Subject: Nut for 1-1/2 in strut channel

We supply electrical and pipe-support contractors. Their fitters hang brackets, pipe clamps and light fittings from strut channel, often overhead and with one hand free. We need a nut that gives them a thread anywhere along the slot and stays where they leave it, also in upright channel, until the bolt goes in. It must still slide by hand for lining up.

It goes in through the slot, without tools and with no more than 10 N of push. It must not turn with the bolt, because nobody can reach it with a spanner. Nothing may come loose in the carton or on the ladder.

The channel is to MFMA-4, in 12 and 14 gauge. The mouth is 22.2 mm wide. The lips are 1.9 to 2.7 mm thick and turn in 7 mm, with their edges 28 to 29 mm above the floor. The inside width is 32.8 mm in the heavy gauge and 34.3 mm in the light one. The thread is 3/8-16 UNC class 2B to ASME B1.1. Bolt lengths on site vary, so the way beyond the thread must be clear down to the channel floor.

Working loads are 4 kN straight out of the channel and 3 kN along it. Fitters tighten the bolt to 26 N m. Use is indoors, with some damp in plant rooms and site stores, and rusty nuts get sent back.

We expect to sell 1,000,000 a year. This is a cheap product, bought by the box, and cost decides the order.

We are an ordinary fastener maker. We have machining, presswork and wire work in house, and regular suppliers for castings, mouldings, welding, heat treatment and plating.

---

**What the channel and the fitter ask**

The nut has to be narrow to enter a 22.2 mm mouth and wide to bear on lips that lie 11.1 to 13.8 mm from the middle. It therefore goes in lengthwise and turns across. The nut must hold 12 kN out of the channel and 9 kN along it, in both gauges: the trade rates strut nuts at a third of the load at which they fail. About a fifth above the brief, 4.9 and 3.6 kN, would be too little margin for pipes hung overhead. If the teeth slip below 9 kN, their crests must be narrower, so that they bite deeper.

The bolt loads it harder than the pipe does. At 26 N m the tension is about T/(0.2d) = 26/(0.2 × 0.009525) = 13.6 kN.

**Getting in, turning and stopping**

1. **The plan is a parallelogram, 32.4 mm along its long sides and 19.9 mm wide, with ends slanted 18 degrees.**
   - A rectangle of the same size has a 38.0 mm diagonal and jams between walls 32.8 apart after about 28 degrees.
   - A rectangle short enough to turn, with a 32.2 diagonal, is only 25.3 long. It overlaps each lip by 1.6 mm, and nothing stops it spinning with the bolt.
   - The parallelogram's short diagonal is 32.2 mm with R1.2 on the obtuse corners, so it passes. Its long diagonal, 43.7 mm, does not.

2. **The walls are the spanner.** Turned clockwise, the acute corners meet the walls at about 76 degrees in 12 gauge and 79 in 14 gauge. Tightening the bolt pushes the same way. The corners bear about 28 mm apart along the channel, so 26 N m puts at most about 1 kN on each.

3. **The width stays at 19.9.** That leaves 1.15 mm a side in the mouth. At 21 mm the short diagonal would have only 0.2 mm to spare between the walls.

4. **The ends lean in 4 degrees toward the underside, with R1.0 heels.** A thumb seldom presses level. With upright ends, the line from ridge to opposite heel would be √(32.2² + 7.9²) = 33.2 mm, and a tilted nut would jam. The lean and the heels bring this to an estimated 32.6.

**Holding the lips**

5. **A groove crosses each end, 10.0 to 14.1 mm from the middle.** It takes the lip, and a ridge stands outside it. The grooves slant 15 degrees, not 18, so they lie along the lips at a 75-degree turn, close to the 12 gauge stop.

6. **Each groove has seven wedge teeth, four on the outer wall and three on the inner, alternating.** Plain zinc at a friction of 0.15 would hold 0.15 × 13.6 = 2.0 kN at the nut's face. I do not count on the fitting's face, since its finish is not ours. The teeth must bite, so the nut is case hardened. A 2.7 mm lip rests on both rows, 0.7 mm below the ridges.

7. **The middle is 9.1 mm high; the ridges are 7.94.** The extra height stands between the lips, where there is room.
   - The weakest section runs through the hole. Half the bolt tension acts on a lever of about 9.7 mm, from the middle of the lip to the centre of the half-thread: 6.82 kN × 9.7 = 66 N m.
   - The plastic moment in S355 is (19.9 − 9.5) × 9.1²/4 × 355 = 76 N m. At 7.94 mm throughout it would be 58, and the nut would fold.
   - At 4.9 kN of pull-out the stress is 23.8 N m/143 mm³ = 166 MPa. At 12 kN the moment is 6.0 × 9.7 = 58 N m, still under 76.

**Staying put before the bolt arrives**

8. **A coil spring under the nut stands on the channel floor.** A clip over the lips would lie between fitting and channel. A leaf under the middle of the nut would stand in the bolt's way. The coil is 18 mm outside and 16.4 inside, so the bolt can run down through it to the floor.

9. **The wire is 0.8 mm and the free length 35.7 mm.**
   - With about 3.9 working turns the rate is Gd⁴/(8D³n) = 79,000 × 0.41/(8 × 17.2³ × 3.9) = 0.2 N/mm.
   - Seated, the spring is compressed 14 to 15 mm and pushes with about 3 N.
   - An 18 mm press takes the top of the nut at least 1.2 mm under the lips and needs 3.6 N.

10. **The coil is left-handed.** As the nut turns clockwise, drag at the foot winds the coil in rather than spreading it.

**Keeping the two together**

11. **The spring's end is staked into the nut.** A clip would be a third piece, and a weld would burn the zinc. The wire turns up as a tang into a slot 1.0 mm wide and 1.25 deep in the nut's front side. A punch closes the slot to a 0.2 mm gap, against 0.8 of wire. That side is masked from hardening, because a hard edge would crack under the punch.

**Making a million**

- **Nut, blank:** sheared on the slant from 7.94 mm flat bar. The bar's edges become the ends, and the parallel long sides let one cut serve two nuts without scrap.
- **Nut, form:** coined in a press. Milling fourteen teeth per nut would cost far too much here. Coining asks for sloping groove walls, 20-degree tooth flanks and the 4-degree ends. Metal pressed out of the grooves helps to fill the raised middle.
- **Nut, cutting:** pierced, slotted by a broach, tapped and tumbled. The slot is straight and open at both ends for the broach. Lead-ins of 9.8 mm at both faces start the bolt and take the tap's burr.
- **Nut, finish:** case hardened with the slotted side masked, zinc plated, then baked against hydrogen.
- **Spring:** wound tang first on a CNC former from galvanised hard-drawn wire, then stress relieved. It needs no plating.
- **Bought in:** bar and wire, with heat treatment and plating done by suppliers. The bolt is the customer's.

**Order of assembly**

1. Gauge the thread of the plated nut.
2. Lay the nut in a nest with its open slot toward the punch.
3. Lay the tang in the slot, with the coil centred on the underside.
4. Stake the slot shut over the tang.
5. Tug the spring, check that it stands square, and pack.

**Check against the brief**

The loads set in the model below are the threefold ones, not yet proven, but its teeth are still those for 3.6 kN, with crests 0.9 mm wide. Its release waits for the threefold load tests, above all the one along the channel.

| Target | Verdict |
|---|---|
| Enters a 22.2 mouth and turns in both gauges | Met level: 19.9 wide, 32.2 diagonal. Tilted, about 0.2 mm is left in 12 gauge: to be tested |
| Push up to 10 N, no tools | Met: 3.6 N |
| Stays in upright channel, slides by hand | To be tested. The nut weighs 0.4 N against at least 2.8 N of spring force, so the lips alone need a friction of 0.14 |
| Does not turn with the bolt | Met when tightening: the walls stop it at 76 to 79 degrees. When undoing, only the lips in the toothed grooves hold it: to be tested |
| 3/8-16 UNC-2B | To be tested by gauging after plating; about five threads |
| Clear way to the floor | Met: 16.4 mm bore for a 9.5 mm bolt |
| 4 kN out of the channel | To be tested to 12 kN: 4.9 kN alone gives 166 MPa against 355, and 12 kN alone 58 N m against 76, but the nut already carries the bolt's tension |
| 3 kN along the channel | Missed at the threefold margin: slip tests to 9 kN in both gauges have to settle the width of the crests, on which the teeth's bite depends |
| 26 N m on the bolt | To be tested: 66 N m against 76. The unhardened outer fibres yield on the first full tightening; if the nut stays bent, its middle must be made higher |
| Nothing comes loose | To be tested by pulling staked springs |
| No rust in damp stores | To be tested; both pieces are zinc coated |
| Cheap at 1,000,000 a year | Not costed: the price per nut, with masking, hardening and plating, has to be worked out before release |

**Weak spots**

- In 14 gauge the lips lie 4 degrees askew in the grooves and meet the inner teeth first. This stays open: if the nut slips below 9 kN there, the inner crests must be narrowed first.
- Masking the slotted side leaves the two teeth nearest it soft, wholly or in part. If they flatten in the slip tests, the mask must shrink to the slot and its edges.
- In 41.3 mm strut, 36.3 inside, the walls stop the nut only at 83 degrees. It should not be rated for that strut.

design.py (build123d, millimetres) builds the pieces and their assembly, and ends with product, the parts list, where each made piece names the folder of its shop programs. Its other words: bodies: what moves as one, the first standing still; joins: how the copies of a body hold; joints: a tree, each at 0 in the pose drawn; springs: their two ends; order: each copy with the way it comes from, and how far; show: about six seconds of the product at work; set: formed after fitting; hosted: borne by the machine named in part_of; part_of: the larger machine; yearly: how many are made in a year; spec: the ratings, loads, sizes and flows of such a product; turn: leaves its place by turning; tools: tool points with their payload.

FILE: design.py
"""Strut channel spring nut, 3/8-16 UNC, for 1-1/2 in channel."""
from math import atan2, cos, degrees, radians, sin, sqrt, tan

from build123d import *


# Body: a parallelogram. Its short diagonal turns between channel walls 32.8 apart; the long one stops it.
LENGTH = 32.4
WIDTH = 19.9
HEIGHT = 9.1
THICKNESS = 7.94  # at the end ridges
SLANT = 18
SPAN = LENGTH * cos(radians(SLANT))  # square across the ends
OVER_CORNERS = LENGTH + WIDTH * tan(radians(SLANT))
END_DRAFT = 4  # the ends lean in toward the underside: the nut leaves its die, and turns even when tilted
CORNER_R = 1.2
HEEL_R = 1.0
RIDGE_R = 0.2

# Grooves for the lips of MFMA-4 strut channel: mouth 22.2, lips up to 2.7 thick
GROOVE_SLANT = 15  # they lie along the lips when the walls stop and centre the nut
GROOVE_IN = 10.0
GROOVE_OUT = 14.1
GROOVE_FLOOR = 6.4
WALL_LEAN = 0.4
SHOULDER_Z = 8.2  # the top face rolls over into each groove
SHOULDER_W = 2.4
RIDGE_Z = 7.7  # so does the ridge, which leads the lip in
RIDGE_W = 2.2

# Wedge teeth, from the two walls in turn. A lip seats between both rows, 0.7 under the ridge.
TOOTH_PITCH = 6.0
TOOTH_FIRST = -5.7  # along the groove, on the outer wall
OUTER_TEETH = 4
INNER_TEETH = 3
TOOTH_REACH = 2.0
OUTER_TOOTH_Z = 7.4
ROOT_REACH = 0.9  # a steep root joins each outer tooth to the ridge
TOOTH_CREST = 0.9
TOOTH_FLANK = 20

# Thread 3/8-16 UNC-2B, ASME B1.1
THREAD_D = 9.525
THREAD_PITCH = 25.4 / 16
LEAD_IN_D = 9.8

# Spring: left-hand, at free length; about 0.2 N/mm, so 3 N hold the nut against the lips
WIRE = 0.8
COIL_OD = 18
COIL_R = (COIL_OD - WIRE) / 2
LEG_GAP = 0.8  # under the nut, so that the tang's bend clears the slot's edge
TURNS = [  # degrees and downward pitch, from the leg
    (180, -2 * LEG_GAP),  # rises to the nut
    (45, 0),  # bears on its underside
    (60, 4),
    (1275, 9.3),  # open turns
    (75, 6),  # closes up
    (300, 0),  # foot
]
FREE_LENGTH = LEG_GAP + WIRE + sum(angle / 360 * pitch for angle, pitch in TURNS)
TANG_X = -11.4
TANG_Y = -9.1
TANG_TOP = 7.6  # ends under the pinched metal
TANG_R = 1.6
LEG = sqrt(TANG_X**2 + TANG_Y**2 - COIL_R**2)  # tangent from the tang to the coil
LEG_ANGLE = degrees(atan2(TANG_Y, TANG_X) - atan2(-COIL_R, -LEG))
LEG_Z = -LEG_GAP - WIRE / 2

# Slot for the tang, and the stake that shuts it
SLOT_W = 1.0
SLOT_DEPTH = WIDTH / 2 + TANG_Y + WIRE / 2
STAKE_Z = 7.0
STAKE_GAP = 0.2
GRIP_Z = 5.6  # from here up, the slot's edges close over the tang
GRIP_GAP = 0.5
SQUEEZE = 0.03  # the punch closes the slot until it bites the wire
DENT_W = 3.4
DENT_DEPTH = 0.3
DENT_R = 55

# Fitting it in the channel
STROKE = 18  # takes the nut under the lips
SEATED = 14.5  # what stays of the stroke with the lips in the grooves
FULL_STROKE = 29.5  # the coil is solid
LOCK_TURN = 90 - GROOVE_SLANT  # the grooves lie along the lips
STOP_TURN = 76  # the acute corners meet the walls


def tooth(top, reach):
    """A wedge whose crest falls from a groove's wall to its floor."""
    depth = top - GROOVE_FLOOR
    fall = Vector(reach, 0, -depth)
    with BuildPart() as wedge:
        with BuildSketch(Plane.YZ):
            with Locations((0, top - depth / 2)):
                Trapezoid(TOOTH_CREST + 2 * depth * tan(radians(TOOTH_FLANK)), depth, 90 - TOOTH_FLANK)
        extrude(amount=fall.length, dir=fall.normalized())
    return wedge.part


def grooved_bar():
    """The coined top on an oversize bar along y: both grooves and their teeth."""
    outer = [tooth(OUTER_TOOTH_Z, -TOOTH_REACH), tooth(RIDGE_Z, -ROOT_REACH)]
    inner = tooth(SHOULDER_Z, TOOTH_REACH)
    with BuildPart() as bar:
        with BuildSketch(Plane.XZ):
            with BuildLine():
                half = Polyline((GROOVE_IN - SHOULDER_W, HEIGHT), (0, HEIGHT), (0, 0), (OVER_CORNERS / 2, 0),
                                (OVER_CORNERS / 2, THICKNESS), (GROOVE_OUT + RIDGE_W, THICKNESS))
                groove = Polyline((GROOVE_IN, SHOULDER_Z), (GROOVE_IN + WALL_LEAN, GROOVE_FLOOR),
                                  (GROOVE_OUT - WALL_LEAN, GROOVE_FLOOR), (GROOVE_OUT, RIDGE_Z))
                TangentArc(half @ 0, groove @ 0, tangent=(1, 0))
                TangentArc(half @ 1, groove @ 1, tangent=(-1, 0))
            make_face()
            mirror(about=Plane.YZ)
        extrude(amount=WIDTH, both=True)
        with PolarLocations(0, 2):
            with Locations([(GROOVE_OUT, TOOTH_FIRST + n * TOOTH_PITCH) for n in range(OUTER_TEETH)]):
                add(outer)
            with Locations([(GROOVE_IN, TOOTH_FIRST + (n + 0.5) * TOOTH_PITCH) for n in range(INNER_TEETH)]):
                add(inner)
    return bar.part


def plain_body():
    """The parallelogram without its grooves. The long sides run along x."""
    top_span = SPAN + 2 * (HEIGHT - THICKNESS) * tan(radians(END_DRAFT))
    with BuildPart() as body:
        with BuildSketch():  # flat underside
            Trapezoid(OVER_CORNERS, WIDTH, 90 - SLANT, 90 + SLANT)
        extrude(amount=HEIGHT)
        faces = body.faces().sort_by(Axis.X)
        draft([faces[0], faces[-1]], Plane.XY.offset(THICKNESS), -END_DRAFT)
        fillet(body.edges().group_by(Axis.Z)[1].sort_by(Axis.X)[1:3], CORNER_R)
        with BuildSketch(Plane.XZ.rotated((0, 0, -SLANT))) as heels:
            Trapezoid(top_span, HEIGHT, 90 + END_DRAFT, align=(Align.CENTER, Align.MIN))
            fillet(heels.vertices().group_by(Axis.Y)[0], HEEL_R)
        extrude(amount=WIDTH, both=True, mode=Mode.INTERSECT)
    return body.part


def coined_body():
    """The grooved body, without its hole and slot."""
    body, bar = plain_body(), grooved_bar()
    with BuildPart() as coined:
        add(body)
        add(bar, rotation=(0, 0, -GROOVE_SLANT), mode=Mode.INTERSECT)
        across = Axis((0, 0, 0), (cos(radians(SLANT)), -sin(radians(SLANT)), 0))
        edges = coined.edges().sort_by(across)
        fillet([edges[0], edges[-1]], RIDGE_R)
    return coined.part


def make_nut(staked=True):
    """Until it is staked, the slot is open and parallel."""
    body = coined_body()
    front = Plane((TANG_X, -WIDTH / 2, 0), x_dir=(1, 0, 0), z_dir=(0, -1, 0))
    with BuildPart() as nut:
        add(body)
        with Locations(Pos(0, 0, HEIGHT), Rot(180, 0, 0)):  # the lower lead-in takes the tap's burr
            CounterSinkHole(THREAD_D / 2, LEAD_IN_D / 2, counter_sink_angle=90)
        with BuildSketch(front):  # slot
            if staked:
                with BuildLine():
                    edge = Spline((SLOT_W / 2, 0), (GRIP_GAP / 2, GRIP_Z), (STAKE_GAP / 2, STAKE_Z),
                                  (SLOT_W / 2, HEIGHT), tangents=[(0, 1), (0, 1)])
                    Polyline(edge @ 1, (0, HEIGHT), (0, 0), edge @ 0)
                make_face()
                mirror(about=Plane.YZ)
            else:
                Rectangle(SLOT_W, HEIGHT, align=(Align.CENTER, Align.MIN))
        extrude(amount=-SLOT_DEPTH, mode=Mode.SUBTRACT)
        if staked:
            with BuildSketch():  # the metal closes round the tang
                with Locations((TANG_X, TANG_Y)):
                    Circle((WIRE - SQUEEZE) / 2)
            extrude(amount=TANG_TOP, mode=Mode.SUBTRACT)
            with BuildSketch(Plane.YZ.offset(TANG_X)):  # dent of the staking punch
                with Locations((DENT_DEPTH - WIDTH / 2 - DENT_R, STAKE_Z)):
                    Circle(DENT_R)
            extrude(amount=DENT_W / 2, both=True, mode=Mode.SUBTRACT)
    return nut.part


def make_spring():
    """The nut's underside is z = 0, and the leg runs along x."""
    step = 15
    coil = [Vector(0, -COIL_R, LEG_Z)]
    for angle, pitch in TURNS:
        for _ in range(angle // step):
            coil.append(coil[-1].rotate(Axis.Z, step) - Vector(0, 0, pitch * step / 360))
    run_out = Vector(0, 0, 1).cross(coil[-1]).normalized()
    tip = (-LEG, -COIL_R, TANG_TOP)
    with BuildPart() as spring:
        with BuildLine():
            FilletPolyline(tip, (-LEG, -COIL_R, LEG_Z), coil[0], radius=TANG_R)
            Spline(coil, tangents=[(1, 0, 0), run_out], tangent_scalars=[1, 1])
        with BuildSketch(Plane(tip)):
            Circle(WIRE / 2)
        sweep()
    return spring.part


if __name__ == "__main__":
    assembly = Compound(children=[
        Location((0, 0, FREE_LENGTH)) * make_nut(),  # Nut-1
        Location((0, 0, FREE_LENGTH), (0, 0, LEG_ANGLE)) * make_spring(),  # Spring-1
    ])

product = {
    "name": "Strut channel spring nut 3/8-16",
    "yearly": 1000000,
    "part_of": "strut channel frame",
    "pieces": {
        "Nut": {"folder": "nut", "material": "structural steel S355", "finish": "zinc steel", "set": True},
        "Spring": {"folder": "spring", "material": "spring steel", "finish": "zinc steel"},  # galvanised ASTM A227 wire
    },
    # Only the spring's foot stays behind; its staked tang and top turn move with the nut
    "bodies": {"foot": ["Spring-1"], "nut": ["Nut-1"]},
    "joins": [["Nut-1", "Spring-1", "stake"]],
    # There is no bearing: the coil gives, the channel guides and stops the nut, and the foot slips round after it
    "joints": [{"name": "fit", "type": "turn-slide", "on": "foot", "moves": "nut", "hosted": True,
                "at": [0, 0, FREE_LENGTH], "axis": [0, 0, -1], "range": {"slide": [0, FULL_STROKE], "turn": [0, STOP_TURN]}}],
    # The foot's seat is the floor of the channel
    "springs": [{"copy": "Spring-1", "from": ["nut", [0, 0, FREE_LENGTH]], "to": ["foot", [0, 0, 0]]}],
    "order": [{"put": ["Spring-1"]}, {"put": ["Nut-1"], "from": [0, 1, 0], "travel": WIDTH}],
    "show": [
        {"move": {"fit.slide": STROKE}, "seconds": 1.2},  # pushed under the lips
        {"move": {"fit.turn": LOCK_TURN}, "seconds": 1.2},  # turned clockwise across the channel
        {"move": {"fit.slide": SEATED}, "seconds": 1},  # the spring seats it
        {"move": {"fit.slide": STROKE}, "seconds": 0.6},  # and out again
        {"move": {"fit.turn": 0}, "seconds": 1},
        {"move": {"fit.slide": 0}, "seconds": 1},
    ],
    "spec": {
        "size": [None, WIDTH, None],
        "grams": 41,
        "mates": [["Nut-1", "strut nut"], ["Nut-1", "3/8-16 UNC"]],
        "swap": {"pull": [0, 0, 1], "grip": "Nut-1", "release": "fit", "live": False, "tools": True},  # a spanner for the bolt
        "loads": [{"on": "Nut-1", "newtons": 12000, "way": [0, 0, 1], "at": [0, 0, FREE_LENGTH + HEIGHT]},
                  {"on": "Nut-1", "newtons": 9000, "way": [sin(radians(GROOVE_SLANT)), cos(radians(GROOVE_SLANT)), 0],
                   "at": [0, 0, FREE_LENGTH + HEIGHT]}],
    },
}
